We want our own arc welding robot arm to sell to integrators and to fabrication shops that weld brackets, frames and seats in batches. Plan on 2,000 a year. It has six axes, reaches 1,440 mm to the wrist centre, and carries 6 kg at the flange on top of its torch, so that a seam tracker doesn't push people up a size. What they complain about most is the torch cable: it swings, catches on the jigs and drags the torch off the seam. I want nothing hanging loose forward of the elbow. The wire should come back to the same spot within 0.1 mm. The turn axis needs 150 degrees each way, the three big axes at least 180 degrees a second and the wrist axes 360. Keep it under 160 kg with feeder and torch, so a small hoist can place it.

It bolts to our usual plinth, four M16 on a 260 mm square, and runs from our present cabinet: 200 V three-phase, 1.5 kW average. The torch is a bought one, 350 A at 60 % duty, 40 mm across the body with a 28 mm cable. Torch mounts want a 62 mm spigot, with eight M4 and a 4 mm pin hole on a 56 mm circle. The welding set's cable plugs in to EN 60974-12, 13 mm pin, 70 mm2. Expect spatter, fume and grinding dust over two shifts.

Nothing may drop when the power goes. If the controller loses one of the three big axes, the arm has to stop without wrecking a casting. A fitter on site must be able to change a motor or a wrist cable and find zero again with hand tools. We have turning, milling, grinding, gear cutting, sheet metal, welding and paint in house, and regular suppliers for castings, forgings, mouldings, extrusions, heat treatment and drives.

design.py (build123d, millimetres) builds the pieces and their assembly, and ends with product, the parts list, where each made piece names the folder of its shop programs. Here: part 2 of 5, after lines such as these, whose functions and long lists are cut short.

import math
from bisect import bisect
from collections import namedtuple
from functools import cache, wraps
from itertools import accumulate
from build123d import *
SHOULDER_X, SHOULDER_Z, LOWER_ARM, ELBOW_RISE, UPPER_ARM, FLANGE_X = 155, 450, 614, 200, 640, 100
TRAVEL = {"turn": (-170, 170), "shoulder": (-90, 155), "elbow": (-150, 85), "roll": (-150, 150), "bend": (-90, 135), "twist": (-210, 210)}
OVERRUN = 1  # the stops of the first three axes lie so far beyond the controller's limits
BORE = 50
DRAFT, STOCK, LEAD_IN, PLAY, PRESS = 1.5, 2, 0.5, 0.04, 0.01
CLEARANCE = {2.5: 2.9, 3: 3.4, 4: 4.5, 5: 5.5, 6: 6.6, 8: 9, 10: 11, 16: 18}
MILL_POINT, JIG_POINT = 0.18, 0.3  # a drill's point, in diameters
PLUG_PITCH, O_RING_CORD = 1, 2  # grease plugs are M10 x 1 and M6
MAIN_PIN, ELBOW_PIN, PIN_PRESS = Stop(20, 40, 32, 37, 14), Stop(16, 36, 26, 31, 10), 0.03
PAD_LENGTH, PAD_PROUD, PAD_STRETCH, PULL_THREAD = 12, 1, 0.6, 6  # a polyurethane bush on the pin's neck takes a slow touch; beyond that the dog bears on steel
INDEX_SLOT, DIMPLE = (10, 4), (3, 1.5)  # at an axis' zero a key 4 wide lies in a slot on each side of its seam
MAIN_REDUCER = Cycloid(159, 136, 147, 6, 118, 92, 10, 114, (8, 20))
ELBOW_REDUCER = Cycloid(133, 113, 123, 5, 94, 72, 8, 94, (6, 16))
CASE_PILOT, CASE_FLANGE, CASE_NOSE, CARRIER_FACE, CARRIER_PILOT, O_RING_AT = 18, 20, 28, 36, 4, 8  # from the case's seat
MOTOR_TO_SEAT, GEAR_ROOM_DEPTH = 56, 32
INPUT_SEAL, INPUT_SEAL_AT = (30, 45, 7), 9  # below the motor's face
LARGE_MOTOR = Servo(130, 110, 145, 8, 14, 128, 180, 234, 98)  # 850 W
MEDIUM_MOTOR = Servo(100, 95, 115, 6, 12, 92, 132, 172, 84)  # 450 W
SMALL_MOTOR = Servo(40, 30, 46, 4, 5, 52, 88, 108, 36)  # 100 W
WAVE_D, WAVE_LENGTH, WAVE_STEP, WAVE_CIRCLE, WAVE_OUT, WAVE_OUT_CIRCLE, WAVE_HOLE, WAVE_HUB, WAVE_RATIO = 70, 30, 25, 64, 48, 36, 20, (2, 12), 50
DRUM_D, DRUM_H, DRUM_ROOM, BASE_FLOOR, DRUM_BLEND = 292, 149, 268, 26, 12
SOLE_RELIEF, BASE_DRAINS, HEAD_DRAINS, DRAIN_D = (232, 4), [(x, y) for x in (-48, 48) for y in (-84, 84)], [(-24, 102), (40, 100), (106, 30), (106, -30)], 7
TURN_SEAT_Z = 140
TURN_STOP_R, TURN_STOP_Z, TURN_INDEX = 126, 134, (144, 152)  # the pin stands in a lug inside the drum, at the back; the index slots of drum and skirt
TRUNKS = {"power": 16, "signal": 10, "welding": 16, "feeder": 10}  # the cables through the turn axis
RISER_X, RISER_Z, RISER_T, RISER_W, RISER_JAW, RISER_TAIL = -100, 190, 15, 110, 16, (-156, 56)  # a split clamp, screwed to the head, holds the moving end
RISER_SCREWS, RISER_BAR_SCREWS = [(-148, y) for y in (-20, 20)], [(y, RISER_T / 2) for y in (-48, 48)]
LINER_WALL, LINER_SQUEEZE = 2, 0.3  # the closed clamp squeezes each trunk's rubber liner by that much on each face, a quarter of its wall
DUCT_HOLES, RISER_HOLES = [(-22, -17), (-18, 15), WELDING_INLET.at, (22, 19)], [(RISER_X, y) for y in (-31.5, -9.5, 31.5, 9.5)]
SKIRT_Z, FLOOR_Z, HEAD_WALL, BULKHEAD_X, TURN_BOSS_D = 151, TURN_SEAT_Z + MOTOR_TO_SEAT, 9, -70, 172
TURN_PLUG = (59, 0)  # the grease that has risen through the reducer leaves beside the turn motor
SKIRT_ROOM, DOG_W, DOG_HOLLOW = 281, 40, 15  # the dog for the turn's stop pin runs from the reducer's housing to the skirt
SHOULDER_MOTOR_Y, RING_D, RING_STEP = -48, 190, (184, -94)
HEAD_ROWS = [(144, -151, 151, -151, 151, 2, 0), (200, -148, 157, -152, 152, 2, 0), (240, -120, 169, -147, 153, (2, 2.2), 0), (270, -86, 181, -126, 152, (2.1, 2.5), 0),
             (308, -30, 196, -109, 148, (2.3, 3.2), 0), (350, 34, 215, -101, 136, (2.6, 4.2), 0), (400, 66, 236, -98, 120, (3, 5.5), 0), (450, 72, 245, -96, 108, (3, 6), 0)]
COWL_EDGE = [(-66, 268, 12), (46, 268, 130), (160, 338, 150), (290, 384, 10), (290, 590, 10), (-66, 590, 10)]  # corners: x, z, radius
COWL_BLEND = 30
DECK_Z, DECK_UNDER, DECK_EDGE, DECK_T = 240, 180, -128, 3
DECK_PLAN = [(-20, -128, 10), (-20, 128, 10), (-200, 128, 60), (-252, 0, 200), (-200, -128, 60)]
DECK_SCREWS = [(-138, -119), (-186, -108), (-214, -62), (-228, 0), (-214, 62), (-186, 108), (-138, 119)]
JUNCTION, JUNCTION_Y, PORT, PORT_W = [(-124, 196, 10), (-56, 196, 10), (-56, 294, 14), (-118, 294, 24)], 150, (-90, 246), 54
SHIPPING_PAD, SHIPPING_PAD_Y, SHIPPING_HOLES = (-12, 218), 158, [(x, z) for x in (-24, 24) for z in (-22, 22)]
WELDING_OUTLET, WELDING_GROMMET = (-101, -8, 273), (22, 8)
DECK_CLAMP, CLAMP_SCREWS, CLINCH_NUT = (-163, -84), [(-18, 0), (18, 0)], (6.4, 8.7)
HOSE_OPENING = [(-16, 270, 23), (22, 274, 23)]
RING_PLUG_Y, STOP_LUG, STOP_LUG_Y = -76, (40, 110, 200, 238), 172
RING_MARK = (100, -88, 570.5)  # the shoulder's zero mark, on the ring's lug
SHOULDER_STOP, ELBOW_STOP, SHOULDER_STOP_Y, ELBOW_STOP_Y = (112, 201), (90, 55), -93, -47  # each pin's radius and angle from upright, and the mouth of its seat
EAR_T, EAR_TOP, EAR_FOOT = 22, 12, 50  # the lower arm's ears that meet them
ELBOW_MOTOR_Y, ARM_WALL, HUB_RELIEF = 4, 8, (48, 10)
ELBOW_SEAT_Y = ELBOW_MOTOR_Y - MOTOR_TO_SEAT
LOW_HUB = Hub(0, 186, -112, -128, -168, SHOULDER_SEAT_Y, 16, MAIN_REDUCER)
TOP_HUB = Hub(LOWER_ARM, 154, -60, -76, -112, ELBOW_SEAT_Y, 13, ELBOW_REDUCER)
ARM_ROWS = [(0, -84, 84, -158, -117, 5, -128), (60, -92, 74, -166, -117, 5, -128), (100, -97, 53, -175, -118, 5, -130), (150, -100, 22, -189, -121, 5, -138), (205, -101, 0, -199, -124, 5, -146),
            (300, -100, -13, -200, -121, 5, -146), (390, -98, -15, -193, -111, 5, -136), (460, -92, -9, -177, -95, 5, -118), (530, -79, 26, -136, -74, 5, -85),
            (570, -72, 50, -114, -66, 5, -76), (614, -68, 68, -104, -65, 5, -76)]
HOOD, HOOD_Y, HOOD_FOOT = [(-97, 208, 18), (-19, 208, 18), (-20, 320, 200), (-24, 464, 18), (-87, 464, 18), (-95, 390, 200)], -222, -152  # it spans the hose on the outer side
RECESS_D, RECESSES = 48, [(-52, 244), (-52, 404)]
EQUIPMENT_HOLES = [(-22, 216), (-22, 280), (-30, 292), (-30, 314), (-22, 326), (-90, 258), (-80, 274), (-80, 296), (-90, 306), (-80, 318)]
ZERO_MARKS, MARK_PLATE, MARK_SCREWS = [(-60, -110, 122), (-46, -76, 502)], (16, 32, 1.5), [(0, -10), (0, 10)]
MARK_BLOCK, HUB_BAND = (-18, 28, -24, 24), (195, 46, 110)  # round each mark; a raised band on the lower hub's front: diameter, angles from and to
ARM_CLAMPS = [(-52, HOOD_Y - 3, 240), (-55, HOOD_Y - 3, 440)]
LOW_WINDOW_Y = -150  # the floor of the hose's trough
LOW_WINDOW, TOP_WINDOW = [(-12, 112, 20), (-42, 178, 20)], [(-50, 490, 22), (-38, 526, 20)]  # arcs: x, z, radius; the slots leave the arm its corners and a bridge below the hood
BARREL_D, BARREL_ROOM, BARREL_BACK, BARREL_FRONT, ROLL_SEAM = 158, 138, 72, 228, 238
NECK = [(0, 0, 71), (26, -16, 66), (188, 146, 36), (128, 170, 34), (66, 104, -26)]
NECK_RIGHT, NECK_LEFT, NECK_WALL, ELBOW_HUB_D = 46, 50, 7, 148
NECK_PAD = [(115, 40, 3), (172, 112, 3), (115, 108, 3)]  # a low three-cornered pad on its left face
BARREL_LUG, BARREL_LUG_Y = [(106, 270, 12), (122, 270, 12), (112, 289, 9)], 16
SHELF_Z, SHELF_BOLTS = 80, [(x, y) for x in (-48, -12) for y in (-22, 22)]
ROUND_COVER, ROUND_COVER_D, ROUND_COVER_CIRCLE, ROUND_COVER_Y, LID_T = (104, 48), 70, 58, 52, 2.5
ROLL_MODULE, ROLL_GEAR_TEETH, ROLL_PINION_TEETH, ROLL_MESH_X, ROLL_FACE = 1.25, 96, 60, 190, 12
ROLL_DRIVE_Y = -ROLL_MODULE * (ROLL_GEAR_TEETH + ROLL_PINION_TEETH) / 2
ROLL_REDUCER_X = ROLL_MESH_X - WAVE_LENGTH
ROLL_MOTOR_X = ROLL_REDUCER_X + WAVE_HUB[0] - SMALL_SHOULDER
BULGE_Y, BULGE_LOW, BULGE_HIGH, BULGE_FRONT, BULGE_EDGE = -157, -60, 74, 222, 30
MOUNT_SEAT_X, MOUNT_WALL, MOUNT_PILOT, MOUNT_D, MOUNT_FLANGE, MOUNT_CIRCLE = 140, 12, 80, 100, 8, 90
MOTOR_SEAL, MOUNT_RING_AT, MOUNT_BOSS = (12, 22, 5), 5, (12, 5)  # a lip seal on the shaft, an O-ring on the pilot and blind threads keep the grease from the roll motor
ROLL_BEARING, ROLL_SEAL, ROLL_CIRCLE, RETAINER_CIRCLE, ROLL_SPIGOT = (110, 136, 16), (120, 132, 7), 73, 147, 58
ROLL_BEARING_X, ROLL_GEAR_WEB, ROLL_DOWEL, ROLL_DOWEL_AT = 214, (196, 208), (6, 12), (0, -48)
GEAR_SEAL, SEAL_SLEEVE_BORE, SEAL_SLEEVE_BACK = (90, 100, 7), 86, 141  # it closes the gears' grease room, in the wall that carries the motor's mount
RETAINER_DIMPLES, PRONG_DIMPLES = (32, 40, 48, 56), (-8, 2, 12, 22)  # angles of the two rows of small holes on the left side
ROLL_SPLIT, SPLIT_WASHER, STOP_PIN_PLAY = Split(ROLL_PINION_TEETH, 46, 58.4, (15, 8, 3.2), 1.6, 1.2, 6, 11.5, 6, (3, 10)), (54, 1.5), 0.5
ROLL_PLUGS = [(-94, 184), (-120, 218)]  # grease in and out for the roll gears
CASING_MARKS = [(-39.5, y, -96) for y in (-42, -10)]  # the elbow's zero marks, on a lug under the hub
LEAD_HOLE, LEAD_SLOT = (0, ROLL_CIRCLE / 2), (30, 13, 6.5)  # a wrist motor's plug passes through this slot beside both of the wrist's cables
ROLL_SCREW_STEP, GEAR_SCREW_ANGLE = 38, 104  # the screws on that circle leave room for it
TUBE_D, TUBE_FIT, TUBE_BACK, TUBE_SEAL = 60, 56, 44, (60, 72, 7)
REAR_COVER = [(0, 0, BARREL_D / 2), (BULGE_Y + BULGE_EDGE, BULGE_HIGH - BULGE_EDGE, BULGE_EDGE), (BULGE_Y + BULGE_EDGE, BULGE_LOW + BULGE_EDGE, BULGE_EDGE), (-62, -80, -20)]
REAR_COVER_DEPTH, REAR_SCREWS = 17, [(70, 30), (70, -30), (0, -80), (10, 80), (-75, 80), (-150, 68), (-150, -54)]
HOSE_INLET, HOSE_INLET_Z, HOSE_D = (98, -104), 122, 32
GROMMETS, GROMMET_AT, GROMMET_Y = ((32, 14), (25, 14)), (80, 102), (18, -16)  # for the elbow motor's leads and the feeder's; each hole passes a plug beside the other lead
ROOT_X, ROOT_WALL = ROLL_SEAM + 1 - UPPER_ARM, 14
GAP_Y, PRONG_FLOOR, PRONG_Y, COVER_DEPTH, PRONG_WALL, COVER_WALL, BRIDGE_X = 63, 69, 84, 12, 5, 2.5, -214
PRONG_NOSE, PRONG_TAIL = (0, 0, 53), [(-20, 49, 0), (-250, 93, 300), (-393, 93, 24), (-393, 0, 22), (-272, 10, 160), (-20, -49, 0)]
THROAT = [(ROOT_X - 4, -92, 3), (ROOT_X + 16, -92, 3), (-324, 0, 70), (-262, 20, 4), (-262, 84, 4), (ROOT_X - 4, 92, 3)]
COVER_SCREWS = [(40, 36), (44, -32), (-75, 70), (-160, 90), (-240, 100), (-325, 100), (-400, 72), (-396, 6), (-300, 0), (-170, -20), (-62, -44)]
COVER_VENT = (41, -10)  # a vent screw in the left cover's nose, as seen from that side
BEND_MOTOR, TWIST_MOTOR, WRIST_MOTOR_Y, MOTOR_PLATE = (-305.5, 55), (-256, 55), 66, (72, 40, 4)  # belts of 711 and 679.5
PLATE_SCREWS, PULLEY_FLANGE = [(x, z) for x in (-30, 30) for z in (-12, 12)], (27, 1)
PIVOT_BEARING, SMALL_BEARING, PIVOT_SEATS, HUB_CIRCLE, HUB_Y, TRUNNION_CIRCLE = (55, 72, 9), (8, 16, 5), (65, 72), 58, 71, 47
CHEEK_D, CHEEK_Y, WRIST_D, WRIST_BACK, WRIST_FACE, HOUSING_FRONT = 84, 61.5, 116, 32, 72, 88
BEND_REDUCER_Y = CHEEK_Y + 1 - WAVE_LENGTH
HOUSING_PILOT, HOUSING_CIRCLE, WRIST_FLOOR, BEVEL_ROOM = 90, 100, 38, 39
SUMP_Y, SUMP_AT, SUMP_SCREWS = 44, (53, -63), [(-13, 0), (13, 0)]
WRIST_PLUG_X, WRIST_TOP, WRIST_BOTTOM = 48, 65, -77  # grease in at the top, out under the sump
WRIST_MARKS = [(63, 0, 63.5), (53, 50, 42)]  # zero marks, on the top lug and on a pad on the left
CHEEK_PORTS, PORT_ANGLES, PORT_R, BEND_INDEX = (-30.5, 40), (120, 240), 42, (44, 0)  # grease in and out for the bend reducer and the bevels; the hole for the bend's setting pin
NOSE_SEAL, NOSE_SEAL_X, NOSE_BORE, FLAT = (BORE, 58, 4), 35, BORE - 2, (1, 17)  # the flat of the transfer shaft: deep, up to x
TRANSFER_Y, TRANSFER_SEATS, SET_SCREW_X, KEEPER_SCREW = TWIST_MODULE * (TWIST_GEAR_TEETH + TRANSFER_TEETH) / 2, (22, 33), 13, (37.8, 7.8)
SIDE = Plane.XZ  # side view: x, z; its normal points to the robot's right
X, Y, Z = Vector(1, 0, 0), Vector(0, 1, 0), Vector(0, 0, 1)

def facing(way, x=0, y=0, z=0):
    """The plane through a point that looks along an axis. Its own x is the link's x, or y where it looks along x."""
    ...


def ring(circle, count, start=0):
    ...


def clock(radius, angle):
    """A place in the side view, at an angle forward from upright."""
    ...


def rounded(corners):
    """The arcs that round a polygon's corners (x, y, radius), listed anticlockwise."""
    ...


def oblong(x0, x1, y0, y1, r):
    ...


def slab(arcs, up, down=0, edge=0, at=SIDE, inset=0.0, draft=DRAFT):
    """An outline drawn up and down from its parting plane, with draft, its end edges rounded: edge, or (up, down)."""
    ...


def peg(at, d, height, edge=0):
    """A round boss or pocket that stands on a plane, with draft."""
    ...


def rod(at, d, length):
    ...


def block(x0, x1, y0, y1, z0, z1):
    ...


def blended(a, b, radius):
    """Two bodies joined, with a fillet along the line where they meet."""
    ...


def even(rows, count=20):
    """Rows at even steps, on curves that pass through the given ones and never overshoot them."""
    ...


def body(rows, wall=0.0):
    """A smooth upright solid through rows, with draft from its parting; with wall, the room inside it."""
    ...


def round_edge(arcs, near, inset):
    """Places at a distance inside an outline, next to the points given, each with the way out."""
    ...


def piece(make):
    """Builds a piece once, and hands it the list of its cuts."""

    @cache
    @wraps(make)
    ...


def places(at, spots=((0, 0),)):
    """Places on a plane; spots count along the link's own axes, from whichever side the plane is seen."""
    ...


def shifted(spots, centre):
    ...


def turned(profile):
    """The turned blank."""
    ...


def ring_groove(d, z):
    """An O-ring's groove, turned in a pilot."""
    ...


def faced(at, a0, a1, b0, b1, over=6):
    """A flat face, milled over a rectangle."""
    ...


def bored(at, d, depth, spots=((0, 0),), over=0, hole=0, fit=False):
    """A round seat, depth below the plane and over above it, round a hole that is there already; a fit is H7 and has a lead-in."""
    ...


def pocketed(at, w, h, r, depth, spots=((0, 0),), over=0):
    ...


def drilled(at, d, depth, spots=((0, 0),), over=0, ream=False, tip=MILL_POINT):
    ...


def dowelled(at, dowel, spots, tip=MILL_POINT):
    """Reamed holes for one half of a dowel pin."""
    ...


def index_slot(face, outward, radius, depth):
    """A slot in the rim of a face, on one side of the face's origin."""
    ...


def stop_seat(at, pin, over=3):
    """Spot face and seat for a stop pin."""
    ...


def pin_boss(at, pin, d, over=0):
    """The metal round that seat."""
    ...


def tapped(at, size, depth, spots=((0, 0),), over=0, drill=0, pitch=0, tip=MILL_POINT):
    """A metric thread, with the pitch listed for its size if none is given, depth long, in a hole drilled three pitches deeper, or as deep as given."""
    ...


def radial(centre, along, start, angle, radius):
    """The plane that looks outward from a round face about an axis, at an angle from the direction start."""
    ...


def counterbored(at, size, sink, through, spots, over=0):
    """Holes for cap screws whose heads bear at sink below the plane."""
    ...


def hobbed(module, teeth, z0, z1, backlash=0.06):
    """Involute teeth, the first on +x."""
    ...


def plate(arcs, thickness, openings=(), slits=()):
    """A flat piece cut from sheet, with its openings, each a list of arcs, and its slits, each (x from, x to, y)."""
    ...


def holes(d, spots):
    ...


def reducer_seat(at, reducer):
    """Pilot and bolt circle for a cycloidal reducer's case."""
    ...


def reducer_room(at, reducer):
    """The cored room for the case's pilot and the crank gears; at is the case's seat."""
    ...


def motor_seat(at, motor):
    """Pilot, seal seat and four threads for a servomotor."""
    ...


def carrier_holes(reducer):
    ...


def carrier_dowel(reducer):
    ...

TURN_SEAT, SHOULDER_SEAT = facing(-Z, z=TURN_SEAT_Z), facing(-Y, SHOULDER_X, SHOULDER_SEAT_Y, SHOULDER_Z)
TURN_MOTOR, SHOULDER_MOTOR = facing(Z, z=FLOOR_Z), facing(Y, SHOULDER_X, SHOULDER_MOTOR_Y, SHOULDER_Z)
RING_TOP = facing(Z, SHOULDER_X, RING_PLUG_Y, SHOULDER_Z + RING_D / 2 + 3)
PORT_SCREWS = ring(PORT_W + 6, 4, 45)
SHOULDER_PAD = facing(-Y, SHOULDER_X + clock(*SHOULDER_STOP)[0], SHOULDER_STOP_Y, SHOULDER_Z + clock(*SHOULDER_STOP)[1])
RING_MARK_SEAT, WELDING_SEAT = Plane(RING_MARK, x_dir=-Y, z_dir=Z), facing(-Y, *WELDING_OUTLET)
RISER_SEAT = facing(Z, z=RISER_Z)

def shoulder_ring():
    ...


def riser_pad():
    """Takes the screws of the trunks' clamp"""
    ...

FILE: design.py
@cache
def head_skin():
    tower = body(HEAD_ROWS) & slab(oblong(-300, 300, SKIRT_Z, 600, 5), 170, 170, draft=1.2)
    deck = slab(rounded(DECK_PLAN), 80, at=Plane.XY.offset(DECK_UNDER - 5), draft=0) & slab(oblong(-300, 0, DECK_UNDER - 2, DECK_Z + 5, 5), 140, 140, draft=1.2)
    junction = slab(rounded(JUNCTION), 10, JUNCTION_Y + STOCK, edge=4)
    pads = slab(oblong(SHIPPING_PAD[0] - 38, SHIPPING_PAD[0] + 38, SHIPPING_PAD[1] - 37, SHIPPING_PAD[1] + 37, 14), SHIPPING_PAD_Y + STOCK, SHIPPING_PAD_Y + STOCK, edge=3)
    lugs = [slab(oblong(STOP_LUG[0] - 2, STOP_LUG[1] + 2, STOP_LUG[2] - 2, STOP_LUG[3] + 2, 12), STOP_LUG_Y + STOCK, STOP_LUG_Y + STOCK, edge=(5, 3)),
            slab([(104, 512, 24), (113, RING_MARK[2] - 3, 7), (87, RING_MARK[2] - 3, 7)], 98, edge=2),
            slab(oblong(SHOULDER_X - 14, SHOULDER_X + 14, 520, RING_TOP.origin.Z + 4, 7), 92, edge=3)]
    hood = slab([(x, z, r + 7) for x, z, r in HOSE_OPENING], 116, edge=3)
    return tower.fuse(deck, shoulder_ring(), junction, pads, hood, riser_pad(), *lugs)


def cowl_opening():
    """In front, where the arm's side load passes into the cowl, its edge rises to the shoulder's wall in a blend."""
    span = -SHOULDER_MOTOR_Y - STOCK, 175
    (x0, z0, _), (x1, z1, _) = COWL_EDGE[2:4]
    edge = Plane(((x0 + x1) / 2, 0, (z0 + z1) / 2), x_dir=Y, z_dir=(x1 - x0, 0, z1 - z0))
    corner = [(-span[0] - LEAD_IN, 3 * COWL_BLEND, 1), (-2 * span[0], 3 * COWL_BLEND, 1), (-2 * span[0], -COWL_BLEND, 1), (0, -COWL_BLEND, 1), (0, 0, 1), (-span[0] - LEAD_IN, 0, COWL_BLEND)]
    return slab(rounded(COWL_EDGE), *span).cut(slab(rounded(corner), COWL_BLEND, COWL_BLEND, at=edge, draft=0))


def hose_opening():
    return slab(HOSE_OPENING, 98, at=SIDE.offset(56))


def turn_dog():
    """Under the floor, hollowed on each side where the stop pin ends its travel"""
    ((x, y),), sole = ring(2 * TURN_STOP_R, 1, 180 - TRAVEL["turn"][1] - OVERRUN), TURN_STOP_Z + MAIN_PIN.lever
    hollows = [rod(facing(Z, x, side * (y - MAIN_PIN.d / 2 - PAD_PROUD + DOG_HOLLOW), sole), 2 * DOG_HOLLOW, FLOOR_Z - sole) for side in (-1, 1)]
    return block(TURN_BOSS_D / 2 - 6, DRUM_D / 2 + 20, -DOG_W / 2, DOG_W / 2, sole, FLOOR_Z).cut(*hollows)


@cache
def head_rooms():
    """Under the floor, round the turn motor, in the deck, and for the two reducers"""
    inner = body(HEAD_ROWS, HEAD_WALL)
    boss = slab([(0, 0, TURN_BOSS_D / 2 + 1)], 0, FLOOR_Z - TURN_SEAT_Z + STOCK, edge=2, at=TURN_MOTOR)
    pin_way = rod(facing(Z, z=SKIRT_Z - 4), SKIRT_ROOM, FLOOR_Z - SKIRT_Z)
    under = (inner.fuse(pin_way) & block(-200, 200, -200, 200, SKIRT_Z - 3, FLOOR_Z - 10)).cut(boss, turn_dog())
    well = (inner & block(BULKHEAD_X, 300, -200, 200, FLOOR_Z + STOCK, 420)).cut(shoulder_ring(), block(74, 300, -56, SHOULDER_MOTOR_Y + STOCK - 0.5, 0, 440), pin_boss(SHOULDER_PAD, MAIN_PIN, 44, over=14))
    deck = slab(rounded(DECK_PLAN), DECK_Z - DECK_UNDER - 17, edge=4, at=Plane.XY.offset(DECK_UNDER + 9), inset=9, draft=0) & block(-300, BULKHEAD_X - 9, -200, 200, 0, 400)
    deck = deck.cut(rod(facing(Z, z=DECK_UNDER), DRUM_D, FLOOR_Z + STOCK - DECK_UNDER))
    hatch = slab(rounded([(DECK_EDGE - 8, -106, 8), (DECK_EDGE - 8, 106, 8), (-186, 106, 44), (-230, 0, 180), (-186, -106, 44)]), 40, at=Plane.XY.offset(DECK_Z - 16), draft=0)
    recess = oblong(RISER_TAIL[0] - 14, RISER_X + RISER_JAW + 3, -RISER_W / 2 - 3, RISER_W / 2 + 3, 6)
    shaft = (slab(recess, 20, at=Plane.XY.offset(FLOOR_Z - 24), draft=0) & pin_way).cut(boss).fuse(slab(recess, 16, at=Plane.XY.offset(DECK_UNDER + 9), draft=0))
    window = slab(oblong(-64, 20, 201, 230, 10), 24, at=facing(X, BULKHEAD_X - 16), draft=0)
    junction = slab(oblong(-113, BULKHEAD_X - 12, 214, 284, 12), 1, JUNCTION_Y - 9, draft=0).fuse(slab(oblong(PORT[0] - 15, PORT[0] + 15, PORT[1] - 17, PORT[1] + 17, 6), 0, 44, at=SIDE.offset(18 - JUNCTION_Y)))
    motor_way = slab(oblong(-63, 63, -63, 63, 23), 330, at=TURN_MOTOR.offset(12), draft=0)
    return under, well.fuse(cowl_opening(), hose_opening(), motor_way), deck.fuse(hatch, shaft, window, junction).cut(riser_pad()), reducer_room(TURN_SEAT, MAIN_REDUCER), reducer_room(SHOULDER_SEAT, MAIN_REDUCER)


def turn_boss():
    """The turn reducer's housing, which hangs below the skirt"""
    return rod(TURN_SEAT.offset(-30), TURN_BOSS_D - 1, 30 + STOCK)


@piece
def make_turning_head():
    with BuildPart() as head:
        add([head_skin(), turn_boss()])
        for room in head_rooms():
            add(room, mode=Mode.SUBTRACT)
        drilled(facing(-Z, z=FLOOR_Z - 10), DRAIN_D, 13, HEAD_DRAINS)
        bored(TURN_SEAT, TURN_BOSS_D + 6, 0, over=3, hole=MAIN_REDUCER.pilot - 8)
        reducer_seat(TURN_SEAT, MAIN_REDUCER)
        index_slot(facing(-Z, z=SKIRT_Z), -Y, TURN_INDEX[1], 6)
        bored(SHOULDER_SEAT, RING_D + 2, 0, over=3, hole=MAIN_REDUCER.pilot - 8)
        reducer_seat(SHOULDER_SEAT, MAIN_REDUCER)
        stop_seat(SHOULDER_PAD, MAIN_PIN, over=14)
        faced(facing(Z, *RING_MARK), -24, 24, -12, 42, 4)
        tapped(RING_MARK_SEAT, 3, 6, MARK_SCREWS)
        pocketed(TURN_MOTOR, MEDIUM_MOTOR.flange + 4, MEDIUM_MOTOR.flange + 4, 13, 0, over=3)
        motor_seat(TURN_MOTOR, MEDIUM_MOTOR)
        tapped(TURN_MOTOR, 10, 11, [TURN_PLUG], over=3, drill=MOTOR_TO_SEAT - CASE_PILOT - 8, pitch=PLUG_PITCH, tip=JIG_POINT)
        bored(SHOULDER_MOTOR, 173, 0, over=3, hole=INPUT_SEAL[0])
        motor_seat(SHOULDER_MOTOR, LARGE_MOTOR)
        faced(facing(Z, z=DECK_Z), -250, DECK_EDGE, -134, 134)
        tapped(facing(Z, z=DECK_Z), 5, 10.5, DECK_SCREWS)
        pocketed(RISER_SEAT, 24, RISER_TAIL[1] + 10, 5.5, 0, [(RISER_TAIL[0] + 7, 0)], over=3)
        tapped(RISER_SEAT, 6, 12, RISER_SCREWS)
        bored(RING_TOP, 18, 0, over=5)
        tapped(RING_TOP, 10, 12, drill=RING_D / 2 - MAIN_REDUCER.gear_room / 2 + 8, pitch=PLUG_PITCH)
        for way in (Y, -Y):
            pad = facing(way, SHIPPING_PAD[0], way.Y * SHIPPING_PAD_Y, SHIPPING_PAD[1])
            faced(pad, -38, 38, -38, 38, 3)
            tapped(pad, 8, 12, SHIPPING_HOLES)
        faced(facing(Y, y=STOP_LUG_Y), *STOP_LUG, 3)
        port = facing(Y, PORT[0], JUNCTION_Y, PORT[1])
        pocketed(port, PORT_W + 4, PORT_W + 4, 6, 0, over=3)
        tapped(port, 4, 8, PORT_SCREWS)
        bored(WELDING_SEAT, WELDING_GROMMET[0] + 5, 0, over=42)
        drilled(WELDING_SEAT, WELDING_GROMMET[0], 10)
    return head.part


def riser_jaw(side):
    """The corners of one half's parting face, with a half-round seat for each liner; side is the way that its metal lies."""
    seats = sorted(zip((y for _, y in RISER_HOLES), (d / 2 + LINER_WALL for d in TRUNKS.values())), reverse=side > 0)
    return [arc for y, r in seats for arc in ((RISER_X + side * 0.5, y + side * (r + 0.5), 0.5), (RISER_X, y, -r), (RISER_X + side * 0.5, y - side * (r + 0.5), 0.5))]


@piece
def make_riser_clamp():
    """The half that is screwed to the head"""
    (tail, wide), back, half = RISER_TAIL, RISER_X - RISER_JAW, RISER_W / 2
    corners = [(RISER_X, half, 1), (back, half, 2), (back, wide / 2, 5), (tail, wide / 2, 4)]
    with BuildPart() as clamp:
        plate([*rounded(corners + [(x, -y, r) for x, y, r in corners[::-1]]), *riser_jaw(-1)], RISER_T)
        drilled(facing(Z, z=RISER_T), CLEARANCE[6], RISER_T + 1, RISER_SCREWS, tip=JIG_POINT)
        drilled(facing(-X, back), CLEARANCE[5], RISER_JAW + 1, RISER_BAR_SCREWS, tip=JIG_POINT)
    return clamp.part


@piece
def make_riser_bar():
    """The half that is drawn against it"""
    with BuildPart() as bar:
        plate([*oblong(RISER_X, RISER_X + RISER_JAW, -RISER_W / 2, RISER_W / 2, 2), *riser_jaw(1)], RISER_T)
        tapped(facing(-X, RISER_X), 5, RISER_JAW + 1.5, RISER_BAR_SCREWS, tip=JIG_POINT)
    return bar.part


@piece
def make_deck_plate():
    with BuildPart() as lid:
        plate(rounded([(DECK_EDGE - 1, -127, 3), (DECK_EDGE - 1, 127, 3), *DECK_PLAN[2:]]), DECK_T, [*holes(CLEARANCE[5], DECK_SCREWS), *holes(CLINCH_NUT[0], shifted(CLAMP_SCREWS, DECK_CLAMP))])
    return lid.part


@piece
def make_port_cover():
    with BuildPart() as lid:
        plate(oblong(-PORT_W / 2, PORT_W / 2, -PORT_W / 2, PORT_W / 2, 5), LID_T, holes(CLEARANCE[4], PORT_SCREWS))
    return lid.part


# ================================================================ lower arm
def hose_hood(wall=0):
    return slab(rounded(HOOD), HOOD_FOOT - HOOD_Y - wall, edge=14 - wall, at=SIDE.offset(-HOOD_FOOT), inset=wall)


def stop_ears(hub, stop, pin, turns, mouth):
    """Two ramped ears on a hub, whose flat faces the pin meets when it has turned by these angles"""
    (radius, angle), face, inner = stop, pin.d / 2 + PAD_PROUD, mouth - pin.lever
    corners = [(face, radius + 10), (face, hub.d / 2 - 14), (face + EAR_FOOT, hub.d / 2 - 40), (face + EAR_FOOT, hub.d / 2 - 20), (face + EAR_TOP, radius + 10)]
    for turn, side in ((min(turns) - OVERRUN, -1), (max(turns) + OVERRUN, 1)):
        points = [Vector(side * aside, out).rotate(Axis.Z, -angle - turn) + Y * hub.z for aside, out in corners]
        parting = min(even(ARM_ROWS, 120), key=lambda row: abs(row[0] - points[0].Y))[6]
        yield slab(rounded([(p.X, p.Y, 4) for p in points[::side]]), EAR_T - inner + parting, inner - parting, edge=(3, 0), at=SIDE.offset(-parting))


@cache
def lower_arm_skin():
    hubs = [slab([(0, h.z, h.d / 2)], h.parting - h.outer, h.inner - h.parting, edge=(14, 3), at=SIDE.offset(-h.parting)) for h in (LOW_HUB, TOP_HUB)]
    clamp_pads = [slab(oblong(x - 28, x + 28, z - 12, z + 12, 8), 34 + STOCK, edge=3, at=SIDE.offset(-y - 34)) for x, y, z in ARM_CLAMPS]
    mark_pads = [slab(oblong(*MARK_BLOCK, 6), 0, 18, edge=2, at=facing(-Y, x, y - 18, z)) for x, y, z in ZERO_MARKS]
    sector, parting = rounded([(0, 0, 2), *[(*clock(HUB_BAND[0], angle), 2) for angle in HUB_BAND[:0:-1]]]), SIDE.offset(-LOW_HUB.parting)
    band = slab([(0, 0, HUB_BAND[0] / 2)], 20, 12, edge=2, at=parting) & slab(sector, 22, 14, at=parting)
    ears = [*stop_ears(LOW_HUB, SHOULDER_STOP, MAIN_PIN, [-a for a in TRAVEL["shoulder"]], SHOULDER_STOP_Y), *stop_ears(TOP_HUB, ELBOW_STOP, ELBOW_PIN, TRAVEL["elbow"], ELBOW_STOP_Y)]
    return body(ARM_ROWS).fuse(hose_hood(), *hubs, *clamp_pads, *mark_pads).fuse(*ears, band)

def arm_windows():
    """Two for the hose on the outer side, and the two round core holes on the inner."""
    return [slab(LOW_WINDOW, 62, at=SIDE.offset(-LOW_WINDOW_Y)), slab(TOP_WINDOW, 80, at=SIDE.offset(115)), *[peg(facing(Y, x, -140, z), RECESS_D + 1, 56) for x, z in RECESSES]]


@cache
def lower_arm_room():
    """The hollow for the harness, without its windows; the hose comes in along a trough with walls of its own, so that the arm stays a closed box"""
    hollow = (body(ARM_ROWS, ARM_WALL) & block(-200, 200, -300, 0, 60, 570)).cut(*[rod(facing(-Y, z=h.z), h.d - 2, 250) for h in (LOW_HUB, TOP_HUB)])
    trough = slab(LOW_WINDOW, 80, at=SIDE.offset(-LOW_WINDOW_Y - ARM_WALL), inset=-ARM_WALL) & block(-200, 200, -300, 0, 0, LOW_WINDOW[1][1] - 4)
    return hollow.cut(trough).fuse(hose_hood(ARM_WALL))


def hub_pocket(hub):
    """The skirt's room round the reducer's case, with a grease pocket in its floor"""
    mouth, depth = facing(-Y, 0, hub.inner + 2, hub.z), hub.inner + 2 - hub.seat + CARRIER_FACE - CARRIER_PILOT
    return peg(mouth, hub.reducer.d + 7, depth, edge=3).fuse(peg(mouth, HUB_RELIEF[0], depth + HUB_RELIEF[1], edge=3))


@piece
def make_lower_arm():
    with BuildPart() as arm:
        add(lower_arm_skin())
        for room in (*arm_windows(), lower_arm_room(), hub_pocket(LOW_HUB), hub_pocket(TOP_HUB)):
            add(room, mode=Mode.SUBTRACT)
        for hub in (LOW_HUB, TOP_HUB):
            seat, outside = hub.seat - CARRIER_FACE, facing(-Y, 0, hub.outer, hub.z)
            bored(facing(Y, 0, seat + CARRIER_PILOT, hub.z), hub.reducer.carrier, CARRIER_PILOT, hole=HUB_RELIEF[0] - 4, fit=True)
            counterbored(outside, hub.reducer.carrier_bolt, seat - hub.web - hub.outer, hub.web, carrier_holes(hub.reducer), over=4)
            dowelled(facing(Y, 0, seat, hub.z), hub.reducer.dowel, carrier_dowel(hub.reducer), JIG_POINT)
            tapped(outside, 10, 12, drill=seat - hub.outer - 3, pitch=PLUG_PITCH)
        for x, y, z in ARM_CLAMPS:
            bored(facing(-Y, x, y, z), 62, 0, over=3)
            tapped(facing(-Y, x, y, z), 5, 20, CLAMP_SCREWS, over=STOCK, drill=21)
        for x, y, z in ZERO_MARKS:
            tapped(facing(Y, x, y, z), 3, 6, MARK_SCREWS)
        tapped(facing(Y, y=-118), 6, 20, EQUIPMENT_HOLES)
    return arm.part


@piece
def make_zero_mark():
    """The shoulder has one on each side of the joint, the elbow one on the lower arm and two on the casing; at zero, the tip of the lower arm's notch lies level with the face of the plates opposite. The wrist has two more."""
    w, h, thickness = MARK_PLATE
    with BuildPart() as mark:
        corners = [(-w / 2, -h / 2, 2), (w / 2, -h / 2, 2), (w / 2, -2.5, 0.5), (w / 2 - 3, 0, 0.5), (w / 2, 2.5, 0.5), (w / 2, h / 2, 2), (-w / 2, h / 2, 2)]
        plate(rounded(corners), thickness, holes(CLEARANCE[3], MARK_SCREWS))
    return mark.part


# ================================================================ elbow casing
ELBOW_SEAT, ELBOW_MOTOR = facing(-Y, y=ELBOW_SEAT_Y), facing(Y, y=ELBOW_MOTOR_Y)
CASING_BACK, MOUNT_SEAT = facing(-X, BARREL_BACK, 0, ELBOW_RISE), facing(-X, MOUNT_SEAT_X, ROLL_DRIVE_Y, ELBOW_RISE)
ROUND_COVER_SEAT, ELBOW_PLUG = facing(Y, ROUND_COVER[0], ROUND_COVER_Y, ROUND_COVER[1]), facing(-Z, -12, -24, -ELBOW_HUB_D / 2 - 12)
BULGE = rounded([(x, ELBOW_RISE + z, r) for x, z, r in ((0, BULGE_LOW - 2, 36), (BULGE_FRONT + 2, BULGE_LOW - 2, 44), (BULGE_FRONT + 2, BULGE_HIGH + 2, 56), (0, BULGE_HIGH + 2, 36))])
LEAD_OUTLET, ROLL_PLUG_SEAT = facing(-X, GROMMET_AT[0], 0, GROMMET_AT[1]), facing(X, BULGE_FRONT - 0.5)
ELBOW_PAD, CASING_MARK_SEATS = facing(-Y, clock(*ELBOW_STOP)[0], ELBOW_STOP_Y, clock(*ELBOW_STOP)[1]), [Plane(spot, x_dir=-Y, z_dir=-X) for spot in CASING_MARKS]
LEAD_OUTLETS = [(y, 0) for y in GROMMET_Y]
ROUND_COVER_SCREWS = ring(ROUND_COVER_CIRCLE, 4, 45)
REAR_HOLES = round_edge(REAR_COVER, REAR_SCREWS, 5)


def spots_of(found):
    return [(p.X, p.Y) for p, _ in found]


@cache
def casing_skin():
    barrel = rod(facing(X, BARREL_BACK - 10, 0, ELBOW_RISE), BARREL_D, 180)
    bulge = slab(BULGE, -BULGE_Y, edge=BULGE_EDGE, draft=1)
    neck = slab(NECK, NECK_RIGHT, NECK_LEFT, edge=20)
    upper = blended(barrel, neck, 12).fuse(bulge).cut(block(0, 100, -200, 200, 119, 300).cut(slab(oblong(BARREL_BACK - 4, 300, 0, 400, 5), 170, 100, draft=1)),
                                                       block(200, 300, -200, 200, 100, 300).cut(slab(oblong(0, BARREL_FRONT + 3, 0, 400, 5), 170, 100, draft=1)))
    hub = slab([(0, 0, ELBOW_HUB_D / 2)], -ELBOW_SEAT_Y + STOCK, edge=2)
    shelf = slab(rounded([(-62, SHELF_Z + 3, 5), (-62, 62, 5), (-20, 40, 5), (60, 40, 5), (60, SHELF_Z + 3, 5)]), 40, 40, edge=3)
    inlet = slab(oblong(BARREL_BACK + 1, 128, HOSE_INLET_Z - 2, 170, 12), 132, edge=8, draft=1)
    panel = slab(rounded([(92, 168, 5), (164, 168, 5), (180, 184, 5), (180, 230, 5), (164, 246, 5), (92, 246, 5)]), 14, edge=1.5, at=SIDE.offset(-BULGE_Y - 12))
    lugs = [slab(BARREL_LUG, BARREL_LUG_Y, BARREL_LUG_Y, edge=4), slab(oblong(-26, 2, ELBOW_PLUG.origin.Z - 2, -50, 7), 40, 3, edge=2),
            slab(oblong(CASING_MARKS[0][0] - 2.5, -20, CASING_MARKS[0][2] - 20, -52, 4), -ELBOW_SEAT_Y - 1, 3, edge=1, draft=1), slab([(*clock(*ELBOW_STOP), 18)], -ELBOW_STOP_Y + STOCK, edge=1.5)]
    boss = slab([(*ROUND_COVER, ROUND_COVER_D / 2 + 3)], 0, ROUND_COVER_Y + STOCK, edge=1.5)
    outlet = slab(oblong(GROMMET_AT[0], 110, GROMMET_AT[1] - 23, 128, 3), 33, 39, edge=2, draft=1)
    return upper.fuse(hub, shelf, inlet, panel, boss, *lugs).fuse(outlet, slab(rounded(NECK_PAD), 0, 4, edge=0.8, at=SIDE.offset(3 - NECK_LEFT)))


def elbow_motor_bay():
    return slab(oblong(-130, 58, -130, 58, 16), 60 - ELBOW_MOTOR_Y - STOCK, edge=3, at=SIDE.offset(-60))


@cache
def casing_room():
    """Barrel, bulge and neck, in one core. A wall across barrel and bulge parts the gears' grease room from the dry room of motor and leads"""
    axis, pinion_end = facing(X, 0, 0, ELBOW_RISE), ROLL_MESH_X + ROLL_FACE + 4
    barrel = rod(axis.offset(BARREL_BACK - 30), BARREL_ROOM, pinion_end - BARREL_BACK + 30).fuse(rod(axis.offset(200), ROLL_BEARING[1] - 8, 56))
    section = rounded([(BULGE_Y + 8, BULGE_LOW + 8, 28), (-20, BULGE_LOW + 8, 10), (-20, BULGE_HIGH - 10, 10), (BULGE_Y + 8, BULGE_HIGH - 10, 28)])
    rear = slab(section, MOUNT_SEAT_X - STOCK - BARREL_BACK + 30, at=axis.offset(BARREL_BACK - 30), draft=0)
    front = slab(BULGE, -BULGE_Y - 8, edge=BULGE_EDGE - 8, inset=9, draft=1) & block(MOUNT_SEAT_X + MOUNT_WALL, pinion_end + 4, -200, -20, 0, 400)
    drive = facing(X, MOUNT_SEAT_X - STOCK, ROLL_DRIVE_Y, ELBOW_RISE)
    bosses = [rod(Plane(place), MOUNT_BOSS[0], MOUNT_WALL + STOCK + MOUNT_BOSS[1]) for place in places(drive, ring(MOUNT_CIRCLE, 4, 45))]
    wall = axis.offset(MOUNT_SEAT_X - STOCK)
    barrel = barrel.cut(rod(wall, BARREL_D, MOUNT_WALL + STOCK)).fuse(rear, front, rod(drive.offset(-2), MOUNT_PILOT - 2 * STOCK, MOUNT_WALL + 8), rod(wall.offset(-2), GEAR_SEAL[0] + 5, MOUNT_WALL + 8)).cut(*bosses)
    neck = slab(NECK, NECK_RIGHT - NECK_WALL, NECK_LEFT - NECK_WALL, edge=13, inset=NECK_WALL).cut(
        rod(facing(Y, y=-60), ELBOW_HUB_D - 6, 70), block(-100, 65, 0, 60, -100, 90), block(-100, 66, -60, 60, 30, 140), block(-100, 40, -60, 60, -100, 0),
        block(0, 300, -60, 60, 160, 300), block(ROLL_MESH_X - 6, 300, -60, 60, 0, 300), rod(wall, BARREL_ROOM + 2 * NECK_WALL, 100), pin_boss(ELBOW_PAD, ELBOW_PIN, 48))
    inlet = slab(oblong(BARREL_BACK + 7, 120, -124, -54, 10), 30, at=Plane.XY.offset(HOSE_INLET_Z + 6), draft=0)
    return barrel.fuse(neck, inlet, peg(ROUND_COVER_SEAT.offset(-14), 45, 32), rod(facing(Z, *HOSE_INLET, HOSE_INLET_Z - 14), HOSE_D + 4, 48))


@piece
def make_elbow_casing():
    front = facing(X, BARREL_FRONT, 0, ELBOW_RISE)
    with BuildPart() as casing:
        add(casing_skin())
        for room in (casing_room(), elbow_motor_bay(), reducer_room(ELBOW_SEAT, ELBOW_REDUCER)):
            add(room, mode=Mode.SUBTRACT)
        bored(ELBOW_SEAT, ELBOW_HUB_D + 2, 0, over=3, hole=ELBOW_REDUCER.pilot - 8)
        reducer_seat(ELBOW_SEAT, ELBOW_REDUCER)
        stop_seat(ELBOW_PAD, ELBOW_PIN)
        faced(facing(-X, CASING_MARKS[0][0], 0, CASING_MARKS[0][2]), ELBOW_SEAT_Y - 2, 6, -22, 18, 3)
        for seat in CASING_MARK_SEATS:
            tapped(seat, 3, 6, MARK_SCREWS)
        pocketed(ELBOW_MOTOR, MEDIUM_MOTOR.flange + 4, MEDIUM_MOTOR.flange + 4, 11, 0, over=3)
        motor_seat(ELBOW_MOTOR, MEDIUM_MOTOR)
        bored(ROUND_COVER_SEAT, ROUND_COVER_D + 6, 0, over=3, hole=42)
        tapped(ROUND_COVER_SEAT, 4, 8, ROUND_COVER_SCREWS)
        bored(front, BARREL_D + 6, 0, over=4, hole=ROLL_BEARING[1] - 10)
        bored(front, ROLL_BEARING[1] + PLAY, BARREL_FRONT - ROLL_BEARING_X, hole=ROLL_BEARING[1] - 10, fit=True)
        bored(facing(X, MOUNT_SEAT_X + MOUNT_WALL, 0, ELBOW_RISE), GEAR_SEAL[1], GEAR_SEAL[2], hole=GEAR_SEAL[0] + 2, fit=True)
        tapped(front, 4, 10, ring(RETAINER_CIRCLE, 8, 22.5))
        faced(CASING_BACK, BULGE_Y - 4, BARREL_D / 2 + 4, -BARREL_D / 2 - 2, BARREL_D / 2 + 4, 5)
        tapped(CASING_BACK, 4, 10, spots_of(REAR_HOLES))
        bored(MOUNT_SEAT, MOUNT_D + 1, 0, over=3, hole=MOUNT_PILOT - 6)
        bored(MOUNT_SEAT, MOUNT_PILOT, MOUNT_WALL + MOUNT_BOSS[1] + 1, hole=MOUNT_PILOT - 6, fit=True)
        tapped(MOUNT_SEAT, 5, 11, ring(MOUNT_CIRCLE, 4, 45))
        for (d, length), spot in zip(GROMMETS, LEAD_OUTLETS):
            bored(LEAD_OUTLET, d, 2 * length, [spot], over=3)
        faced(facing(Z, z=SHELF_Z), -66, 8, -44, 44, 4)
        tapped(facing(Z, z=SHELF_Z), 8, 14, SHELF_BOLTS)
        tapped(ELBOW_PLUG, 10, 12, over=3, drill=44, pitch=PLUG_PITCH)
        tapped(ROLL_PLUG_SEAT, 10, 14.5, ROLL_PLUGS, over=2, drill=16, pitch=PLUG_PITCH)
    return casing.part


def lid_skin(arcs, depth, edge, screws, seat):
    """A die-cast cover, open toward -z, with a recess from its edge for each screw's head."""
    recesses = [slab([(p.X, p.Y, 4.8), (p.X + 9 * out.X, p.Y + 9 * out.Y, 6.5)], 0, depth + 2 - seat, at=Plane.XY.offset(depth + 2), draft=2) for p, out in screws]
    return slab(arcs, depth + LEAD_IN, edge=edge, at=Plane.XY.offset(-LEAD_IN), draft=2).cut(*recesses)


def lid_room(arcs, depth, edge, screws):
    bosses = [slab([(p.X, p.Y, 7.4), (p.X + 9 * out.X, p.Y + 9 * out.Y, 9)], 0, depth + 4, at=Plane.XY.offset(depth), draft=3) for p, out in screws]
    return slab(arcs, depth + 2 - COVER_WALL, edge=edge - COVER_WALL, at=Plane.XY.offset(-2), inset=COVER_WALL, draft=3).cut(*bosses)


REAR_LID = [(y, -z, r) for y, z, r in REAR_COVER][::-1]  # as seen from behind
REAR_LID_HOLES, REAR_SEAT, SEAL_BOSS = [(Vector(p.X, -p.Y), Vector(n.X, -n.Y)) for p, n in REAR_HOLES], 5, BARREL_BACK - TUBE_BACK - 1
MOTOR_BUMP = (oblong(ROLL_DRIVE_Y - 29, ROLL_DRIVE_Y + 29, -29, 29, 12), BARREL_BACK - ROLL_MOTOR_X + SMALL_MOTOR.length + 5)


@cache
def rear_cover_skin():
    boss = slab([(0, 0, TUBE_SEAL[1] / 2 + 5)], SEAL_BOSS - 10, edge=2, at=Plane.XY.offset(10), draft=3)
    return lid_skin(REAR_LID, REAR_COVER_DEPTH, 8, REAR_LID_HOLES, REAR_SEAT).fuse(boss, slab(MOTOR_BUMP[0], MOTOR_BUMP[1] - 10, edge=5, at=Plane.XY.offset(10), draft=3))


@cache
def rear_cover_room():
    seal = slab([(0, 0, TUBE_SEAL[1] / 2 - 0.3)], SEAL_BOSS - 10 - COVER_WALL - 0.5, at=Plane.XY.offset(10), draft=2)
    bump = slab(MOTOR_BUMP[0], MOTOR_BUMP[1] - 10 - COVER_WALL, edge=2.5, at=Plane.XY.offset(10), inset=COVER_WALL, draft=3)
    return lid_room(REAR_LID, REAR_COVER_DEPTH, 8, REAR_LID_HOLES).fuse(seal, bump, slab([(0, 0, TUBE_D / 2 + 2)], 9, at=Plane.XY.offset(SEAL_BOSS - 6), draft=3))


@piece
def make_rear_cover():
    with BuildPart() as cover:
        add(rear_cover_skin())
        add(rear_cover_room(), mode=Mode.SUBTRACT)
        faced(facing(-Z), BULGE_Y - 3, BARREL_D / 2 + 3, -BARREL_D / 2 - 3, BARREL_D / 2 + 3, 1)
        drilled(facing(-Z), CLEARANCE[4], REAR_SEAT + 1, spots_of(REAR_LID_HOLES))
        bored(facing(-Z, z=REAR_COVER_DEPTH - COVER_WALL), TUBE_SEAL[1], SEAL_BOSS - REAR_COVER_DEPTH, hole=TUBE_D + 2, fit=True)
    return cover.part


@piece
def make_round_cover():
    with BuildPart() as lid:
        plate([(0, 0, ROUND_COVER_D / 2)], LID_T, holes(CLEARANCE[4], ROUND_COVER_SCREWS))
    return lid.part


# ================================================================ upper arm
PRONG = [PRONG_NOSE, *rounded(PRONG_TAIL)[1:-1]]
COVER_HOLES, COVER_SEAT = round_edge(PRONG, COVER_SCREWS, 5.5), 6
ROOT = facing(-X, ROOT_X)
ROLL_SCREWS, GEAR_SCREWS = [clock(ROLL_CIRCLE / 2, 180 + (k - 3.5) * ROLL_SCREW_STEP) for k in range(8)], [clock(ROLL_CIRCLE / 2, side * GEAR_SCREW_ANGLE) for side in (-1, 1)]
WRIST_MOTORS = {-1: BEND_MOTOR, 1: TWIST_MOTOR}  # by side


@cache
def upper_arm_skin():
    prongs = slab(PRONG, PRONG_Y + STOCK, PRONG_Y + STOCK, inset=-1.5, draft=1)
    root = rod(facing(X, ROOT_X - 10), BARREL_D, 170) & slab(rounded(THROAT), 90, 90, draft=1)
    return prongs.fuse(root)


@cache
def fork_room():
    """The gap between the prongs, and the torch cable's tunnel."""
    gap = slab(oblong(BRIDGE_X, 100, -100, 140, 32), GAP_Y, GAP_Y, edge=26, draft=1)
    tunnel = rod(facing(X, ROOT_X + ROOT_WALL), 122, 230) & block(-500, 0, -70, 70, -70, BORE / 2 + 1)
    return gap.fuse(tunnel, rod(facing(X, ROOT_X - 24), BORE, 50))


def bay_windows():
    """One for each wrist motor, and a hatch on each side for their plugs"""
    half = SMALL_MOTOR.flange / 2 + 3.5
    windows = [slab(oblong(x - half - 1, x + half + 1, z - half + 1, z + half, 5), 32 * (side < 0), 32 * (side > 0), at=SIDE.offset(-50 * side), draft=1) for side, (x, z) in WRIST_MOTORS.items()]
    return [*windows, slab(oblong(-379, -347, 33, 81, 5), 82, 82, draft=1)]


@cache
def motor_bay():
    bay = slab(rounded([(ROOT_X + ROOT_WALL, 31, 6), (BRIDGE_X - 14, 31, 6), (BRIDGE_X - 14, 82, 6), (-262, 87, 40), (ROOT_X + ROOT_WALL, 87, 16)]), 57, 57, edge=4, draft=0)
    return bay.fuse(*bay_windows())


@cache
def belt_room(side):
    """The pocket under a side cover, less the screw bosses and the pivot's boss"""
    depth, top = PRONG_Y + 4 - PRONG_FLOOR, SIDE.offset(-side * (PRONG_Y + 4))
    sunk = lambda arcs, deep, **more: slab(arcs, deep * (side > 0), deep * (side < 0), at=top, **more)
    stand = lambda arcs, high: slab(arcs, high * (side < 0), high * (side > 0), at=SIDE.offset(-side * (PRONG_FLOOR - 1)))
    bosses = [stand([(p.X, p.Y, 6), (p.X + 6 * out.X, p.Y + 6 * out.Y, 7.5)], depth + 2) for p, out in COVER_HOLES]
    pivot = stand([(0, 0, 43 if side > 0 else 36)], (PIVOT_SEATS[0] + PIVOT_BEARING[2] if side > 0 else HUB_Y) + STOCK + 1 - PRONG_FLOOR)
    return sunk(PRONG, depth, edge=2, inset=PRONG_WALL).cut(*bosses, pivot)


def pivot_hole(side):
    return peg(facing(Y * side, y=side * (GAP_Y - 6)), (PIVOT_BEARING[1] - 5 if side > 0 else WAVE_OUT - 3), 28)


@piece
def make_upper_arm():
    pivot, hub = facing(Y, y=PIVOT_SEATS[0] + PIVOT_BEARING[2]), facing(-Y, y=-HUB_Y)
    with BuildPart() as arm:
        add(upper_arm_skin())
        for room in (fork_room(), motor_bay(), belt_room(1), belt_room(-1), pivot_hole(1), pivot_hole(-1)):
            add(room, mode=Mode.SUBTRACT)
        bored(ROOT, BARREL_D + 6, 0, over=5, hole=BORE - 2)
        bored(ROOT, ROLL_SPIGOT, 5, hole=BORE - 2, fit=True)
        tapped(ROOT, 6, ROOT_WALL + 6, ROLL_SCREWS)
        pocketed(ROOT, *LEAD_SLOT, ROOT_WALL + 8, [LEAD_HOLE])
        dowelled(ROOT, ROLL_DOWEL, [ROLL_DOWEL_AT])
        index_slot(ROOT, -Z, BARREL_D / 2 + 1, 6)
        for side, motor in WRIST_MOTORS.items():
            rim, pad = facing(Y * side, y=side * PRONG_Y), facing(Y * side, motor[0], side * WRIST_MOTOR_Y, motor[1])
            faced(rim, ROOT_X, 58, -58, 98, 3)
            tapped(rim, 4, 10, spots_of(COVER_HOLES))
            pocketed(pad, MOTOR_PLATE[0] + 6, MOTOR_PLATE[1] + 2, 5.5, 0, over=4)
            tapped(pad, 4, 11.5, PLATE_SCREWS)
        bored(pivot, 86, 0, over=PRONG_Y + STOCK - pivot.origin.Y, hole=PIVOT_BEARING[1] - 8)
        bored(pivot, PIVOT_BEARING[1] - 2 * PRESS, PIVOT_BEARING[2], hole=PIVOT_BEARING[1] - 8, fit=True)
        bored(hub, 73, 0, over=3, hole=WAVE_OUT - 6)
        bored(hub, WAVE_OUT, HUB_Y - GAP_Y + 1, hole=WAVE_OUT - 6, fit=True)
        tapped(hub, 4, HUB_Y - GAP_Y + 2.5, ring(HUB_CIRCLE, 6, 30))
        drilled(facing(-Y, y=-PRONG_FLOOR), INDEX_SLOT[1], PRONG_FLOOR - GAP_Y + 1, [BEND_INDEX], over=1, ream=True)
        for angle in PRONG_DIMPLES:
            drilled(radial((0, PRONG_Y - 9, 0), -Y, X, angle, PRONG_NOSE[2]), *DIMPLE, over=1, tip=JIG_POINT)
    return arm.part


def side_cover_outline(side):
    """As seen from that side; the left cover is the right one's mirror image."""
    return PRONG if side < 0 else [(x, -z, r) for x, z, r in PRONG][::-1]


@cache
def side_cover_skin(side):
    return lid_skin(side_cover_outline(side), COVER_DEPTH, 5, side_cover_holes(side), COVER_SEAT)


@cache
def side_cover_room(side):
    room = lid_room(side_cover_outline(side), COVER_DEPTH, 5, side_cover_holes(side))
    return room if side < 0 else room.cut(slab([(*COVER_VENT, 4.5)], 0, 6, at=Plane.XY.offset(COVER_DEPTH), draft=3))


def side_cover_holes(side):
    return [(Vector(p.X, -side * p.Y), Vector(n.X, -side * n.Y)) for p, n in COVER_HOLES]


def side_cover(side):
    with BuildPart() as cover:
        add(side_cover_skin(side))
        add(side_cover_room(side), mode=Mode.SUBTRACT)
        faced(facing(-Z), ROOT_X, 58, *sorted((side * 58, -side * 98)), 1)
        drilled(facing(-Z), CLEARANCE[4], COVER_SEAT + 1, spots_of(side_cover_holes(side)))
        if side > 0:
            tapped(facing(-Z, z=COVER_DEPTH - 6), 4, 7.5, [COVER_VENT])
    return cover.part


@piece
def make_right_cover():
    return side_cover(-1)


@piece
def make_left_cover():
    return side_cover(1)


# ================================================================ wrist
WRIST_FRONT, BEND_SEAT, TRUNNION_SEAT = facing(X, WRIST_FACE), facing(-Y, y=-BEND_REDUCER_Y), facing(Y, y=CHEEK_Y)
SUMP_SEAT, HOUSING_SCREWS, TRUNNION_SCREWS = facing(Y, SUMP_AT[0], SUMP_Y, SUMP_AT[1]), ring(HOUSING_CIRCLE, 6, 30), ring(TRUNNION_CIRCLE, 4, 45)
WRIST_PLUGS = [facing(Z, WRIST_PLUG_X, 0, WRIST_TOP), facing(-Z, WRIST_PLUG_X, 0, WRIST_BOTTOM)]
WRIST_MARK_SEATS = [facing(Z, *WRIST_MARKS[0]), Plane(WRIST_MARKS[1], x_dir=Z, z_dir=Y)]
GREASE_PORTS = [radial((0, y, 0), Y, X, angle, PORT_R) for y in CHEEK_PORTS for angle in PORT_ANGLES]


@cache
def wrist_skin():
    cheeks = slab([(0, 0, CHEEK_D / 2 + 1), (WRIST_FACE - 22, 0, 24)], CHEEK_Y + STOCK, CHEEK_Y + STOCK, edge=2, draft=1)
    drum = rod(facing(X, 20), WRIST_D, 70) & slab(oblong(WRIST_BACK - 1, WRIST_FACE + 3, -90, 90, 3), 70, 70, draft=1)
    sump = slab(oblong(WRIST_BACK + 2, WRIST_FACE + 1.5, WRIST_BOTTOM, -30, 5), SUMP_Y, SUMP_Y + STOCK, edge=2, draft=1)
    lug = slab(oblong(WRIST_PLUG_X - 11, WRIST_FACE + 1.5, 40, WRIST_TOP, 6), 24, 24, edge=4, draft=1)
    x, y, z = WRIST_MARKS[1]
    return cheeks.fuse(drum, sump, lug, slab(oblong(x - 18, x + 18, z - 9.5, z + 9.5, 3), 0, y, edge=1, draft=1))


@cache
def wrist_rooms():
    """The torch cable's channel with the gear room, the bend reducer's pocket, the bevel room and the grease sump."""
    channel = slab(oblong(-60, WRIST_BACK + 0.5, -70, 70, 12), BORE / 2, BORE / 2, edge=6, draft=1)
    channel = channel.fuse(rod(facing(X, 20), BORE - 1, 30), rod(facing(X, WRIST_FLOOR + STOCK), HOUSING_PILOT - 2 * STOCK, 54))
    reducer = peg(facing(Y, y=-CHEEK_Y - 4), WAVE_D - 2, CHEEK_Y + 4 - BEND_REDUCER_Y - STOCK, edge=2)
    bevel = peg(facing(-Y, y=CHEEK_Y + 4), BEVEL_ROOM - 2, CHEEK_Y + 4 - 31, edge=2)
    sump = slab(oblong(SUMP_AT[0] - 8, SUMP_AT[0] + 8, SUMP_AT[1] - 9, SUMP_AT[1] + 9, 5), 2 * SUMP_Y - 3, at=SIDE.offset(-SUMP_Y - 4), draft=1)
    return channel, reducer, bevel, sump


@piece
def make_wrist_body():
    floor = facing(X, WRIST_FLOOR)
    with BuildPart() as wrist:
        add(wrist_skin())
        add(list(wrist_rooms()), mode=Mode.SUBTRACT)
        faced(WRIST_FRONT, -66, 66, -80, 68, 4)
        bored(WRIST_FRONT, HOUSING_PILOT, WRIST_FACE - WRIST_FLOOR, hole=BORE - 2, fit=True)
        bored(floor, BORE + 1, WRIST_FLOOR - WRIST_BACK + 6, hole=BORE - 2)
        bored(floor, NOSE_SEAL[1], WRIST_FLOOR - NOSE_SEAL_X, hole=BORE - 2, fit=True)
        bored(WRIST_FRONT, 19, WRIST_FACE - WRIST_FLOOR, [(TRANSFER_Y, 0)])
        drilled(floor, 13, WRIST_FLOOR - 17, [(TRANSFER_Y, 0)])
        bored(floor, SMALL_BEARING[1] - PRESS, WRIST_FLOOR - TRANSFER_SEATS[0], [(TRANSFER_Y, 0)], hole=13, fit=True)
        tapped(floor, 4, 7.5, [KEEPER_SCREW])
        tapped(WRIST_FRONT, 4, 11, HOUSING_SCREWS)
        faced(facing(-Y, y=-CHEEK_Y), -46, 76, -46, 46, 3)
        bored(facing(-Y, y=-CHEEK_Y), WAVE_D, CHEEK_Y - BEND_REDUCER_Y, fit=True)
        tapped(BEND_SEAT, 3, 7, ring(WAVE_CIRCLE, 6, 30))
        drilled(facing(-Y, y=-CHEEK_Y), INDEX_SLOT[1], 6, [BEND_INDEX], ream=True)
        faced(TRUNNION_SEAT, -46, 76, -46, 46, 3)
        bored(TRUNNION_SEAT, BEVEL_ROOM, CHEEK_Y - 28.5, fit=True)
        tapped(TRUNNION_SEAT, 3, 10, TRUNNION_SCREWS)
        faced(SUMP_SEAT, -21, 21, -16, 13, 3)
        tapped(SUMP_SEAT, 3, 8, SUMP_SCREWS)
        faced(WRIST_MARK_SEATS[0], -MARK_PLATE[0] / 2 - 1, MARK_PLATE[0], -28, 28, 2)
        for seat in WRIST_MARK_SEATS:
            tapped(seat, 3, 6, MARK_SCREWS)
        for plug in WRIST_PLUGS:
            tapped(plug, 6, 8, drill=abs(plug.origin.Z) - HOUSING_PILOT / 2 + 2)
        for port in GREASE_PORTS:
            tapped(port, 6, 8, over=1, drill=PORT_R - 16, tip=JIG_POINT)
    return wrist.part


@piece
def make_sump_cover():
    with BuildPart() as lid:
        plate(oblong(-18, 18, -12, 12, 4), LID_T, holes(CLEARANCE[3], SUMP_SCREWS))
    return lid.part

@piece
def make_roll_motor_mount():
    """From the back of its flange; the motor lies in it, and the reducer stands on its end, over the shaft's seal."""
    motor, end = ROLL_MOTOR_X - MOUNT_SEAT_X + MOUNT_FLANGE, ROLL_REDUCER_X - MOUNT_SEAT_X + MOUNT_FLANGE
    ledge = end - MOTOR_SEAL[2]
    with BuildPart() as mount:
        turned([(57, 0, 0.5), (MOUNT_D, 0, 0.5), (MOUNT_D, MOUNT_FLANGE, 0.5), (MOUNT_PILOT - PLAY, MOUNT_FLANGE), (MOUNT_PILOT - PLAY, end + 3, 1), (WAVE_D, end + 3, 0.5), (WAVE_D, end),
                (MOTOR_SEAL[1], end, 0.5), (MOTOR_SEAL[1], ledge), (MOTOR_SEAL[0] + 4, ledge), (MOTOR_SEAL[0] + 4, motor + 3), (SMALL_MOTOR.pilot, motor + 3), (SMALL_MOTOR.pilot, motor, 0.5), (57, motor)])
        ring_groove(MOUNT_PILOT, MOUNT_FLANGE + MOUNT_RING_AT)
        drilled(facing(Z, z=MOUNT_FLANGE), CLEARANCE[5], MOUNT_FLANGE + 1, ring(MOUNT_CIRCLE, 4, 45))
        tapped(facing(Z, z=end), 3, 7, ring(WAVE_CIRCLE, 6, 30))
        tapped(facing(-Z, z=motor), 4, 6.2, motor_holes(SMALL_MOTOR), drill=7.8)
    return mount.part


PINION_TIP, PINION_HALF, PINION_HUB_END = ROLL_MODULE * (ROLL_PINION_TEETH + 2), ROLL_FACE / 2, ROLL_FACE + 0.1


def spring_pockets(at, split):
    long, wide, deep = split.pocket
    pocketed(at, wide, long, split.corner, deep, ring(split.circle, 2))
    pocketed(at, long, wide, split.corner, deep, ring(split.circle, 2, 90))


def stop_pin_spot(split, loose=False):
    """Between two pockets; in the loose half, one tooth further back."""
    return ring(split.circle + 2 * (split is ROLL_SPLIT), 1, 45 - loose * 360 / split.teeth)


def split_spring(split):
    with BuildPart() as spring:
        with BuildSketch():
            Circle(split.spring / 2)
            Circle(split.spring / 2 - split.wire, mode=Mode.SUBTRACT)
        extrude(amount=split.fitted)
    return spring.part


@piece
def make_roll_pinion():
    """The fixed half of the split pinion; the loose half rides on its hub."""
    with BuildPart() as pinion:
        turned([(14, -2, 0.5), (WAVE_HOLE - PLAY, -2, 0.5), (WAVE_HOLE - PLAY, 0), (PINION_TIP, 0, 0.4), (PINION_TIP, PINION_HALF, 0.4), (ROLL_SPLIT.hub - PLAY, PINION_HALF, 0.7),
                (ROLL_SPLIT.hub - PLAY, PINION_HUB_END, 0.5), (14, PINION_HUB_END, 0.5)])
        drilled(facing(Z, z=PINION_HUB_END), CLEARANCE[4], PINION_HUB_END + 1, ring(WAVE_OUT_CIRCLE, 6))
        spring_pockets(facing(Z, z=PINION_HALF), ROLL_SPLIT)
        drilled(facing(Z, z=PINION_HALF), ROLL_SPLIT.pin[0], PINION_HALF + 1, stop_pin_spot(ROLL_SPLIT))
        hobbed(ROLL_MODULE, ROLL_PINION_TEETH, 0, PINION_HALF)
    return pinion.part


@piece
def make_loose_pinion():
    """It is wound on by one tooth against four springs on the bench, and the stop pin then keeps it within 0.3 of the fixed half's teeth.
    The gear meets it first, and is turned by that much before it is pushed home. It bears on the gear's other flanks with 18 N m at the roll axis, more than the rated load, the arm's own weight and the seals ask."""
    with BuildPart() as pinion:
        turned([(ROLL_SPLIT.hub, 0, 0.9), (PINION_TIP, 0, 0.4), (PINION_TIP, PINION_HALF, 0.4), (ROLL_SPLIT.hub, PINION_HALF, 0.3)])
        spring_pockets(facing(-Z), ROLL_SPLIT)
        drilled(facing(-Z), ROLL_SPLIT.pin[0] + STOP_PIN_PLAY, PINION_HALF + 1, stop_pin_spot(ROLL_SPLIT, loose=True))
        hobbed(ROLL_MODULE, ROLL_PINION_TEETH, 0, PINION_HALF)
    return pinion.part


@piece
def make_pinion_spring():
    return split_spring(ROLL_SPLIT)


@piece
def make_pinion_washer():
    """Keeps the loose half on the hub."""
    d, thickness = SPLIT_WASHER
    with BuildPart() as washer:
        plate([(0, 0, d / 2)], thickness, [*holes(14, [(0, 0)]), *holes(CLEARANCE[4], ring(WAVE_OUT_CIRCLE, 6))])
    return washer.part
